**Background**

Garages and car owners need a replacement battery tray for two models of car. It is the liner between the 12 V starter battery and the steel bracket that carries it. Without it the steel chafes the case, and road spray and weak acid rust the bracket. It is a cheap part, fitted by hand.

**Goals**

- Place a case 173 mm wide and 230 or 208 mm long (BCI groups 86 and 26), with at most 2.5 mm of side play on each side.
- Bear a 17 kg battery at 3 g (500 N downwards), from -40 to 80 °C. The car's hold-down takes all other road loads.
- Catch what runs off the case's ends and drop it clear of the bracket: 0.3 litres a minute at each end on level ground, with 8 mm grit passing.
- Seat one way round only, without tools, and resist a sideways knock of 100 N.
- Weigh at most 150 g.

**Constraints**

Positions are in mm from the centre of the bracket pad's top face: x along the battery, y across it (front is negative), z downwards.

- Pad: flat, 155 x 180 mm, with two 20 mm through holes at x ±52, y -46.
- Shields: springy upright steel sheet, up to 1.2 mm thick, inner faces at x ±111, top edges at z 4.5. They run from the front to y -40 at the -x end and y 5 at the +x end. The tray must steady each top edge against 10 N; the edges can follow it by 2 mm.
- Cable clip: needs a 10 mm hole in a 2 to 3 mm panel at the -x end, within 10 mm of y 0.
- Room: 275 x 215 mm in plan and 25 mm above the pad's face. Beyond the pad's ends, 20 mm below that face, but 35 mm at the -x end behind y -30.
- Volume: 20,000 a year.
- Maker: a plastics moulder with presses up to 200 t, and no labour after the press beyond trimming.

---

**What the tray has to carry, and what it does not**

The battery's weight passes through the tray into a flat pad. With 500 N over 155 x 173 mm the pressure is about 0.02 MPa, so strength does not set the floor. The hold-down takes the road loads. What is left is placing the case, leading liquid away, and surviving hands, knocks and cold.

I draw the tray upside down: lips at z = 0, the face on the pad at z = 20. Liquid therefore runs towards higher z.

**Open ends instead of a box**

The obvious layout is a box with a rim all round and a drain in the floor. It loses twice. End stops for a 230 mm case leave a 208 mm case 22 mm of lengthwise play, and a drain in the floor drips onto the pad.

So the tray has walls only along its two long sides. At each end the floor drops into a gutter that hangs beyond the pad. The gutter's outer skirt stops 6 mm below the seat, and the flange on its front part 2 mm below, so either case length passes over both. The hold-down alone fixes the battery lengthwise.

**Gutters shaped by their neighbours**

The gutters start 82 mm from the centre. Their inner flanks lean outwards, by 10 degrees at one end and 28 at the other, which guides the tray over the pad's ends as it is lowered.

In front, the shields stand at 111 mm, so the gutters stop just inside them. Behind the shields they step out to 123 mm, beyond the 115 mm half length of the long case. The steps sit at different places because one shield is longer than the other.

The long case overhangs the narrow front gutters by 4 mm, and without more its drips there would fall outside. So each front skirt carries a flange on its rim, from the front to where the gutter is wide. It passes 1 mm above the shield's edge and reaches out to 119 mm, 4 mm past the case's end. Its top falls 5 degrees towards the gutter and leads the drips back in.

Depth follows the room below. The +x gutter reaches 12 mm below the pad's face, and its 6 mm spout brings that to 18 mm. The -x gutter is 16.5 mm deep at most in front, then ramps down to 25 mm, or 31 mm with its spout.

Both gutters fall from each end to a spout at y 24. The spouts are 203 mm apart, well outside the pad, and their free ends let drops fall instead of creeping back along the underside. The bore is 10 mm at its narrowest. As a round weir with 3 mm of head it passes 1.7 x 0.0314 m x (0.003 m)^1.5, about 0.5 litres a minute.

**Folded walls to place the case**

Each long wall rises 20 mm from the pad's face and has five inward folds at 28 mm pitch. The folds are 3.5 mm deep, so a 2.5 mm wall acts as a section about 6 mm deep, without thick ribs that would sink. They also bring the wall in to the case: play is about 1.2 mm a side at the foot of the folds and 1.7 mm at their top. The lip flares at 40 degrees and opens to about 186 mm inside, which leads a heavy battery in.

Fine beads stand between the folds, and there is a small ledge in every second fold.

**Pins that find the holes and fix the direction**

Two cross pins stand at x ±52, y -46. Turned end for end, the tray has no holes under its pins and will not sit flat.

Each pin spans 18 mm at the root and 16 mm at the tip, and is 5 mm high. The tip enters a 20 mm hole from up to 2 mm aside. At the root, with its 0.5 mm fillet, 0.5 mm a side remains. Polypropylene needs most of that: 104 mm x 0.00014 x 60 K is 0.9 mm, or about 0.4 mm at each pin.

A solid 18 mm boss would leave a sink mark in the seat. Crossed fins 1.6 mm thick at the root stay thinner than the floor; the 4.4 mm hub where they meet is thicker, but small. If one pin takes the whole 100 N at its tip, the fin sees 100 x 5 / (1.6 x 18² / 6), about 6 MPa.

**Holding the shields and the cable**

Near each front corner a hook turns down from the flange, which is its foot, and stands beside the skirt. Its 1.5 mm slot takes a 1.2 mm sheet edge, and a 30 degree ramp opens the mouth to about 2.6 mm. The slot faces the way the tray is lowered, so nothing has to snap. For the shield's 10 N a leaf of 13 x 1.5 mm would do, at about 7 MPa, but a 100 N knock straight on it would bring 100 x 3.5 / (13 x 1.5² / 6), about 72 MPa.

So the leaf is 44 x 3 mm and sees 100 x 3.5 / (44 x 3² / 6), about 5 MPa. The flange, 3 mm thick where it leaves the skirt, sees 100 x 5 / (44 x 3² / 6), about 8 MPa. Over the same width the 2.5 mm skirt sees most at its root in the deeper -x gutter: 100 x 6.5 / (44 x 2.5² / 6), about 14 MPa. The thick leaf may leave a sink mark on the flange, where it does no harm.

The clip hole needs 10 mm plus a strip up to the rim. The front of the -x gutter is only about 10 mm deep inside, so the hole sits at y 1, beside the ramp, with 2.5 mm of skirt left above it.

**Material and wall**

Pressed steel would need a coating, and the battery would chafe it through. Nylon is attacked by sulphuric acid. Black impact-copolymer polypropylene resists the acid and stays tough in the cold. I take its yield as 25 MPa and allow 15 MPa.

The wall is an even 2.5 mm. About 590 cm² of surface x 0.25 cm x 0.9 g/cm³ gives 133 g. The flanges, which are a little thicker, and their hooks add about 6 g, which makes 139 g. A 3 mm wall would come to about 165 g and miss the limit.

**One shot, one slide**

Thermoforming has a cheaper tool, but it cannot form fins, tubes and hooks from sheet; those would have to be joined on afterwards. At 20,000 a year a single-cavity injection mould pays, and the tray leaves the press whole.

- **Pull:** apart from the lips' short upright edges and the 0.15 mm deep ejector lands, walls have at least 3 degrees of draft and fine features at least 1.5. Folds, pins, spouts and hooks all open along the pull. Only the clip hole needs a slide.
- **Parting:** it follows the stepped rim.
- **Gate:** a fan on the edge of the back lip, clipped at the press. Flow length is about 260 mm, or 104 walls.
- **Clamp:** 245 x 187 mm at an estimated 24 MPa is about 112 t.
- **Ejection:** eleven round lands, 10 mm across, on the pad's side.

**Fitting it in the car**

There are no bought parts. Remove the old tray and clean the bracket. Lower the new tray: the pins enter their holes first, then the shield edges enter the hooks. Press it flat, push in the cable clip, set the battery between the walls and tighten the hold-down.

**Check against the brief**

- **Case fit:** met, 1.2 to 1.7 mm of play a side; both lengths fit.
- **500 N downwards:** met, 0.02 MPa.
- **-40 to 80 °C:** to be tested, both for impact when cold and for the hooks and pins when hot, since the stresses above assume room temperature. The pins' fit needs a test at both ends too: expansion leaves less than 0.1 mm a side for moulding tolerance. That is too little over 104 mm, so one pin's fin along x must be shortened.
- **Catching liquid:** met for both cases; in front, the flanges reach 4 mm past the end of the 230 mm case. They hide the shield edges, so finding the hooks by feel has to be tried.
- **Drain flow and grit:** flow met on level ground, about 0.5 litres a minute. Grit of 8 mm passes the 10 mm bore, but in front it is missed: the gap between flange and case is only about 3 mm with the 230 mm case and 5 mm with the 208 mm case, so such grit stays on the flange until it is brushed off. Behind, the 230 mm case leaves √(5.3² + 6²), about 8.0 mm, to the skirt's rim, with nothing for tolerance. Both stay open: the seat must rise by about 6 mm and the lips by no more than the 5 mm of room above them, with the mass worked out again, or the buyer be asked about smaller grit.
- **One way round, no tools:** met.
- **100 N knock:** met at the pins, about 6 MPa of the 15 allowed; not shown straight on a hook, about 14 MPa in the skirt if 44 mm share it evenly; to be tested where it lands on a lip, on a flange's edge or on the strip above the clip hole. On the -x flange's edge the 15 MPa allowance is missed, at about 16 MPa in the skirt. Before release this skirt must be made thicker or less deep, and worked out for an uneven share and for 80 °C, where polypropylene has lost about half its yield.
- **Shield edges, 10 N:** met, about 1.4 MPa, a tenth of what the knock on a hook brings. Hot, the hooks move out 0.9 mm, within the 2 mm that the edges can follow.
- **Clip hole:** place and panel met, y 1 in a 2.5 mm skirt. The hole is 10 mm at the outer face, but its draft leaves 9.8 mm inside, so the clip's fit is to be tested, or the hole drawn 0.2 mm larger.
- **Mass:** met, 139 g.
- **Room:** met, 245.6 x 193 mm in plan, 20 mm above the pad's face, and 18 and 31 mm below it.
- **Press and labour:** met, about 112 t and a clipped gate.
- **Low cost:** not costed.

Some weak spots remain. The shallow +x gutter spills when the tray tilts about 3 degrees towards its front side. The front of the -x gutter falls only 0.8 degrees, so warp could hold a puddle; its front end must be drawn shallower. A palm leaning on a lip with 100 N brings the wall's root to an estimated 15 MPa, the whole allowance, and has to be worked out with the folds' true section. A 100 N knock on the edge of the -x flange brings the skirt's root to 100 x 12 / (70 x 2.5² / 6), about 16 MPa and just over the allowance, if the flange's 70 mm share it evenly, and to more if they don't. The narrow strip above the clip hole needs a pull test, and the hole must sit lower to widen it.

design.py (build123d, millimetres) builds the pieces and their assembly, and ends with product, the parts list, where each made piece names the folder of its shop programs. Its other words: order: each copy with the way it comes from, and how far; stands: false if it is held, hung or bolted down; mounted: what a wall, door or bench holds; part_of: the larger machine; carries: the load of its use; yearly: how many are made in a year; spec: the ratings, loads, sizes and flows of such a product.

FILE: design.py
from functools import cache
from math import cos, radians, tan

from build123d import *


# The tray lies upside down, on the lips of its long walls. It is a liner: the car's steel bracket carries the battery,
# and the car's hold-down keeps it in place. The ends are open and below the seat, so cases of several lengths fit.
WALL = 2.5
DRAFT, FINE_DRAFT = 3, 1.5
EDGE_R = 3.2
ROOT_R = WALL / 2  # on the battery's side
FLOOR_Z = 20  # the face that lies on the car's bracket; plan sizes hold at this height
HALF_W = 93.5
CORNER_R = 5

# Gutters: narrow in front and wide behind; each falls from both ends to its spout
NARROW_X, WIDE_X = 111, 123
LEFT_BEND, RIGHT_BEND = (-32, -16), (14, 27)  # y from narrow to wide
BEND_OUT_R, BEND_IN_R = 24, 10
FLANK_X, LEFT_FLANK, RIGHT_FLANK = 82, 10, 28  # the flanks lean by these degrees
FLANK_TOP_R, FLANK_FOOT_R = 3.5, 2
END_LEAN, END_Z, END_R = 16, 22.5, 5
SPOUT_Y, SPOUT_XS = 24, (-101.5, 101.5)
SPOUT_D, SPOUT_BORE, SPOUT_H, SPOUT_ROOT_R = 12.7, 10, 6, 2
SUMP = (SPOUT_Y - 12, SPOUT_Y + 12)
LEFT_FALL = [(-100, 35.5), (-26, 36.5), (3, 45), (SUMP[1], 45), (100, 39.5)]  # y, z
RIGHT_FALL = [(-100, 29), (SUMP[0], 32), (SUMP[1], 32), (100, 28.5)]
RAMP_R = 25
CLIP_HOLE_D, CLIP_HOLE_Y, CLIP_HOLE_Z = 10, 1, 31

# Hooks: led by the ramp on its leaf, each slips over an edge of the car's sheet steel, up to 1.2 thick
HOOK_Y, HOOK_W, HOOK_ABOVE, HOOK_GAP = -66, 44, 3.5, 1.5
LEAF_T, LEAF_RAMP, LEAF_RAMP_H = 3, 30, 1.4

# Flanges: from the narrow skirts' rims they reach over the sheet steel and past the end of a case 230 long
FLANGE_X, FLANGE_T, FLANGE_FALL, FLANGE_R = 119, 3, 5, 3  # the thickness holds at the skirt's outer face
FLANGE_FRONT, FLANGE_BACKS = -90, (-20, 24)  # y; at the back they end on the rim of the widening skirts

# Long walls: their folds stand about 1 clear of a BCI group 86 or 26 case, 173 wide
FOLDS, FOLD_PITCH, FOLD_DEPTH, FOLD_MOUTH, FOLD_ANGLE = 5, 28, 3.5, 12, 65
FOLD_OUT_R, FOLD_IN_R = 3.5, 1.5
FOLD_XS = [(i - (FOLDS - 1) / 2) * FOLD_PITCH for i in range(FOLDS)]
BEAD_R, BEAD_OUT = 0.8, 0.5
LEDGE_W, LEDGE_Z, LEDGE_OUT = 10, 12.5, 0.4
LIP_Y, LIP_FLARE, LIP_H, LIP_R, LIP_LAND = 96.5, 40, 10, 3, 0.6
RIM_Z, RIM_R = 23.5, 6
FRONT_WALL = (81.5, 92.5)  # half length at the lip and at the rim
BACK_WALL = (110.5, 112)
RIM_STEP_Y = 60  # where the mould's parting changes from the front wall's outline to the back wall's

# Floor
PIN_PITCH, PIN_Y, PIN_H, HUB_D = 104, -46, 5, 4.4
FIN_ROOT, FIN_TIP = (18, 1.6), (16, 1.3)  # span and thickness: the taper leads the pin into its hole
RIB_ROOT_R = 0.5
MARK_D, MARK_DEPTH = 10, 0.15
MARKS = [(-42, -82), (0, -79), (42, -82), (-50, 82), (0, 79), (50, 82)]
MARKS += [(-102, -73), (-103, -2), (-106, 78), (101, -71), (106, 78)]

RISE, REACH = 30, 200  # how far blanks and cuts run past the tray
BOTH_WALLS = (Rot(Z=0), Rot(Z=180))


def slope(angle):
    return tan(radians(angle))


def near(shapes, points):
    """The edge or corner that lies nearest to each point."""
    return [shapes.sort_by_distance(p)[0] for p in points]


def uprights(part, corners):
    """The upright edges at these corners of the plan."""
    return near(part.edges().filter_by(Axis.Z, tolerance=10), [(x, y, 0) for x, y in corners])


@cache
def hull(inset=0):
    """Floor, gutters and folded walls as one solid, running on below the rim; with an inset, their inner side."""
    front = [(-NARROW_X, -HALF_W), (NARROW_X, -HALF_W)]
    bends_in = [(-NARROW_X, LEFT_BEND[0]), (NARROW_X, RIGHT_BEND[0])]
    bends_out = [(-WIDE_X, LEFT_BEND[1]), (WIDE_X, RIGHT_BEND[1])]
    back = [(-WIDE_X, HALF_W), (WIDE_X, HALF_W)]
    left, right = zip(front, bends_in, bends_out, back)
    fold_back = FOLD_MOUTH - 2 * FOLD_DEPTH / slope(FOLD_ANGLE)
    floor = Plane.XY.offset(FLOOR_Z)
    less = min(inset, EDGE_R - ROOT_R)  # what an outer radius loses on the inner side
    with BuildPart() as body:
        with BuildSketch(floor):
            Polygon(*right, *left[::-1], align=None)
            with Locations([side * Pos(x, -HALF_W) for side in BOTH_WALLS for x in FOLD_XS]):
                Trapezoid(FOLD_MOUTH, FOLD_DEPTH, FOLD_ANGLE, align=(Align.CENTER, Align.MIN), mode=Mode.SUBTRACT)
        extrude(amount=RISE, both=True)
        draft(faces().filter_by(Axis.Z, reverse=True), floor, DRAFT)
        # Floor between the gutters' flanks
        with BuildSketch(Plane.XZ), Locations((0, FLOOR_Z)):
            Polygon((-FLANK_X - RISE * slope(LEFT_FLANK), RISE), (-FLANK_X, 0),
                    (FLANK_X, 0), (FLANK_X + RISE * slope(RIGHT_FLANK), RISE), align=None)
        extrude(amount=REACH, both=True, mode=Mode.SUBTRACT)
        # Fall of each gutter, and their leaning back ends
        for way, fall in ((-1, LEFT_FALL), (1, RIGHT_FALL)):
            with BuildSketch(Plane.YZ):
                Polygon(*fall, (fall[-1][0], REACH), (fall[0][0], REACH), align=None)
                fillet(near(vertices(), fall[1:-1]), RAMP_R)
            extrude(amount=way * REACH, mode=Mode.SUBTRACT)
        split(bisect_by=Plane((0, HALF_W, END_Z), z_dir=(0, -1, -slope(END_LEAN))))
        if inset:
            offset(amount=-inset, kind=Kind.INTERSECTION)
        fillet(near(edges(), [(x, HALF_W, END_Z) for x in SPOUT_XS]), END_R - less)
        # Blends: upright corners, flanks, then the edge all round
        for corners, radius in ((bends_in, BEND_IN_R + inset), (bends_out, BEND_OUT_R - less), (front + back, CORNER_R - less)):
            fillet(uprights(body, corners), radius)
        for width, y, radius in ((FOLD_MOUTH, HALF_W, FOLD_OUT_R - less), (fold_back, HALF_W - FOLD_DEPTH, FOLD_IN_R + inset)):
            corners = [(x + a * width / 2, b * y) for x in FOLD_XS for a in (-1, 1) for b in (-1, 1)]
            fillet(uprights(body, corners), radius)
        for z, radius in ((FLOOR_Z, FLANK_FOOT_R + inset), (FLOOR_Z + RISE, FLANK_TOP_R - less)):
            fillet(near(edges(), [(x, SPOUT_Y, z) for x in (-FLANK_X, FLANK_X)]), radius)
        fillet(near(edges(), [(FOLD_PITCH / 2, -HALF_W, FLOOR_Z)]), EDGE_R - less)
    return body.part


def flare(half_width):
    """The slope of the two lips, which leads the battery in, with a land that blunts their edge."""
    with BuildPart() as wedge:
        with BuildSketch(Plane.YZ), Locations((0, LIP_LAND)):
            Trapezoid(2 * half_width, LIP_H, 90 - LIP_FLARE, align=(Align.CENTER, Align.MIN))
            Rectangle(2 * half_width, LIP_LAND, align=(Align.CENTER, Align.MAX))
        extrude(amount=BACK_WALL[1], both=True)
    return wedge.part


@cache
def room():
    """The battery's side, which follows the outside at an even wall."""
    with BuildPart() as inside:
        add(hull(WALL))
        add(flare(LIP_Y - WALL / cos(radians(LIP_FLARE))))
    return inside.part


def below_rim():
    """All that lies beyond the stepped rim of skirts and long walls."""
    with BuildPart() as below:
        for way, (lip, rim) in ((1, FRONT_WALL), (-1, BACK_WALL)):
            step = [(lip, 0), (rim, RIM_Z), (REACH, RIM_Z), (REACH, -REACH)]
            with BuildSketch(Plane.XZ.offset(-RIM_STEP_Y)):
                Polygon(*step[::-1], *[(-x, z) for x, z in step], align=None)
                fillet(vertices().group_by(Axis.Y)[1], LIP_R)
                fillet(near(vertices(), [(-rim, RIM_Z), (rim, RIM_Z)]), RIM_R)
            extrude(amount=way * 2 * REACH)
    return below.part


def on_top(x, y):
    """The plane of the bracket's side of the tray at this place."""
    point, normal = hull().find_intersection_points(Axis((x, y, REACH), (0, 0, -1)))[0]
    return Plane(point, z_dir=normal)


@cache
def outside():
    """The bracket's side with all that stands on it, as one solid."""
    blanks = [hull(), flare(LIP_Y)]
    with BuildPart() as form:
        add(blanks)
        # Drain spouts, which drip clear of the bracket
        for x in SPOUT_XS:
            sump = on_top(x, SPOUT_Y)
            with BuildSketch(sump):
                Circle(SPOUT_D / 2)
            extrude(amount=SPOUT_H, taper=FINE_DRAFT)
            fillet(near(edges(Select.LAST).filter_by(GeomType.CIRCLE), [sump.origin]), SPOUT_ROOT_R)
            with BuildSketch(sump.offset(-WALL)):
                Circle(SPOUT_BORE / 2)
            extrude(amount=WALL + SPOUT_H, taper=-FINE_DRAFT, mode=Mode.SUBTRACT)
        # Cross pins, for the holes of the car's bracket
        with BuildPart(mode=Mode.PRIVATE) as pin:
            for turn in (0, 90):
                for z, fin in ((0, FIN_ROOT), (PIN_H, FIN_TIP)):
                    with BuildSketch(Plane.XY.offset(z)):
                        Rectangle(*fin, rotation=turn)
                loft(ruled=True)
            with BuildSketch():
                Circle(HUB_D / 2)
            extrude(amount=PIN_H, taper=FINE_DRAFT)
        with Locations((0, PIN_Y, FLOOR_Z)), GridLocations(PIN_PITCH, 0, 2, 1):
            add(pin.part)
        floor, = near(faces(), [(0, 0, FLOOR_Z)])
        fillet(floor.inner_wires().edges(), RIB_ROOT_R)
        # A bead between each two folds, which runs out over the lip
        sunk = BEAD_R - BEAD_OUT
        crown = (sunk - HALF_W, FLOOR_Z - WALL / 2)
        knee, toe = [(y, LIP_LAND + (y + LIP_Y - sunk) / slope(LIP_FLARE))
                     for y in (crown[0] - (FLOOR_Z - WALL) * slope(DRAFT), BEAD_R + sunk / 2 - LIP_Y)]
        with BuildPart(mode=Mode.PRIVATE) as bead:
            with BuildLine(Plane.YZ) as path:
                FilletPolyline((toe[0], -WALL), toe, knee, crown, (crown[0] + 2 * WALL, crown[1]), radius=EDGE_R - BEAD_OUT)
            with BuildSketch(Plane(path.wire() ^ 0)):
                Circle(BEAD_R)
            sweep()
        with Locations([side * Pos(x + FOLD_PITCH / 2, 0) for side in BOTH_WALLS for x in FOLD_XS[:-1]]):
            add(bead.part)
        # A ledge in every second fold
        ledge_foot = LEDGE_Z / 2
        ledge_y = HALF_W - FOLD_DEPTH + (FLOOR_Z - ledge_foot) * slope(DRAFT) - LEDGE_OUT
        with BuildSketch(Plane.XY.offset(ledge_foot)), GridLocations(2 * FOLD_PITCH, 2 * ledge_y, 2, 2):
            Rectangle(LEDGE_W, 4 * LEDGE_OUT)
        extrude(amount=LEDGE_Z - ledge_foot, taper=DRAFT)
        # Hole for a cable clip; the skirt keeps its full wall round it
        with BuildSketch(Plane.YZ.offset(-WIDE_X)), Locations((CLIP_HOLE_Y, CLIP_HOLE_Z)):
            Circle(CLIP_HOLE_D / 2)
        extrude(amount=2 * WALL, taper=FINE_DRAFT, mode=Mode.SUBTRACT)
        # Ejector lands
        with Locations([on_top(x, y) for x, y in MARKS]):
            Cylinder(MARK_D / 2, 2 * MARK_DEPTH, mode=Mode.SUBTRACT)
    return form.part


def hook(back):
    """A leaf beside the right skirt, and the flange that bears it, which falls towards the gutter and runs back to this y."""
    skirt_x = NARROW_X - (RIM_Z - FLOOR_Z) * slope(DRAFT)
    with BuildPart() as flange:
        with BuildSketch(Plane((skirt_x + HOOK_GAP, HOOK_Y, RIM_Z))):
            Rectangle(LEAF_T, HOOK_W, align=(Align.MIN, Align.CENTER))
        extrude(amount=HOOK_ABOVE, taper=FINE_DRAFT)
        tip = faces().sort_by(Axis.Z)[-1]
        chamfer(tip.edges().sort_by(Axis.X)[0], LEAF_RAMP_H * slope(LEAF_RAMP), LEAF_RAMP_H, reference=tip)
        with BuildSketch(Plane((FLANGE_X, FLANGE_FRONT, RIM_Z))):
            Rectangle(2 * (FLANGE_X - NARROW_X), back - FLANGE_FRONT, align=(Align.MAX, Align.MIN))
        extrude(amount=-2 * FLANGE_T, taper=DRAFT)
        split(bisect_by=Plane((NARROW_X, 0, RIM_Z - FLANGE_T), z_dir=(slope(FLANGE_FALL), 0, 1)))
        fillet(uprights(flange, [(FLANGE_X, FLANGE_FRONT)]), FLANGE_R)
        sole, = near(faces(), [(FLANGE_X - 1, HOOK_Y, RIM_Z)])
        fillet(sole.inner_wires().edges(), RIB_ROOT_R)
    return flange.part


@cache
def hooks():
    """Both flanges with their hooks, cut flush with the inner side of the skirts."""
    left, right = [hook(back) for back in FLANGE_BACKS]
    inside = room()
    with BuildPart() as pair:
        add(right)
        mirror(left, about=Plane.YZ)
        add(inside, mode=Mode.SUBTRACT)
    return pair.part


def make_tray():
    form, inside, below, pair = outside(), room(), below_rim(), hooks()
    with BuildPart() as tray:
        add(form)
        add(inside, mode=Mode.SUBTRACT)
        add(below, mode=Mode.SUBTRACT)
        add(pair)
    return tray.part


if __name__ == "__main__":
    tray = make_tray()
    assembly = Compound(children=[
        Location((0, 0, 0)) * tray,  # Tray-1
    ])

product = {
    "name": "Car battery tray",
    "yearly": 20000,
    "pieces": {"Tray": {"folder": "tray", "material": "PP", "finish": "black plastic"}},  # black impact-copolymer PP
    "order": [{"put": ["Tray-1"]}],
    "part_of": "car",
    "stands": False,
    "mounted": ["Tray-1"],  # only its floor is held, between the battery and the car's steel bracket
    "carries": [{"on": ["Tray-1"], "newtons": 500, "way": [0, 0, 1]}],  # a battery of 17 kg at 3 g
    "spec": {
        "size": [2 * WIDE_X, 2 * LIP_Y, None],
        "mates": [["Tray-1", "BCI group 86 battery seat"], ["Tray-1", "car bracket, two locating pins"]],
    },
}
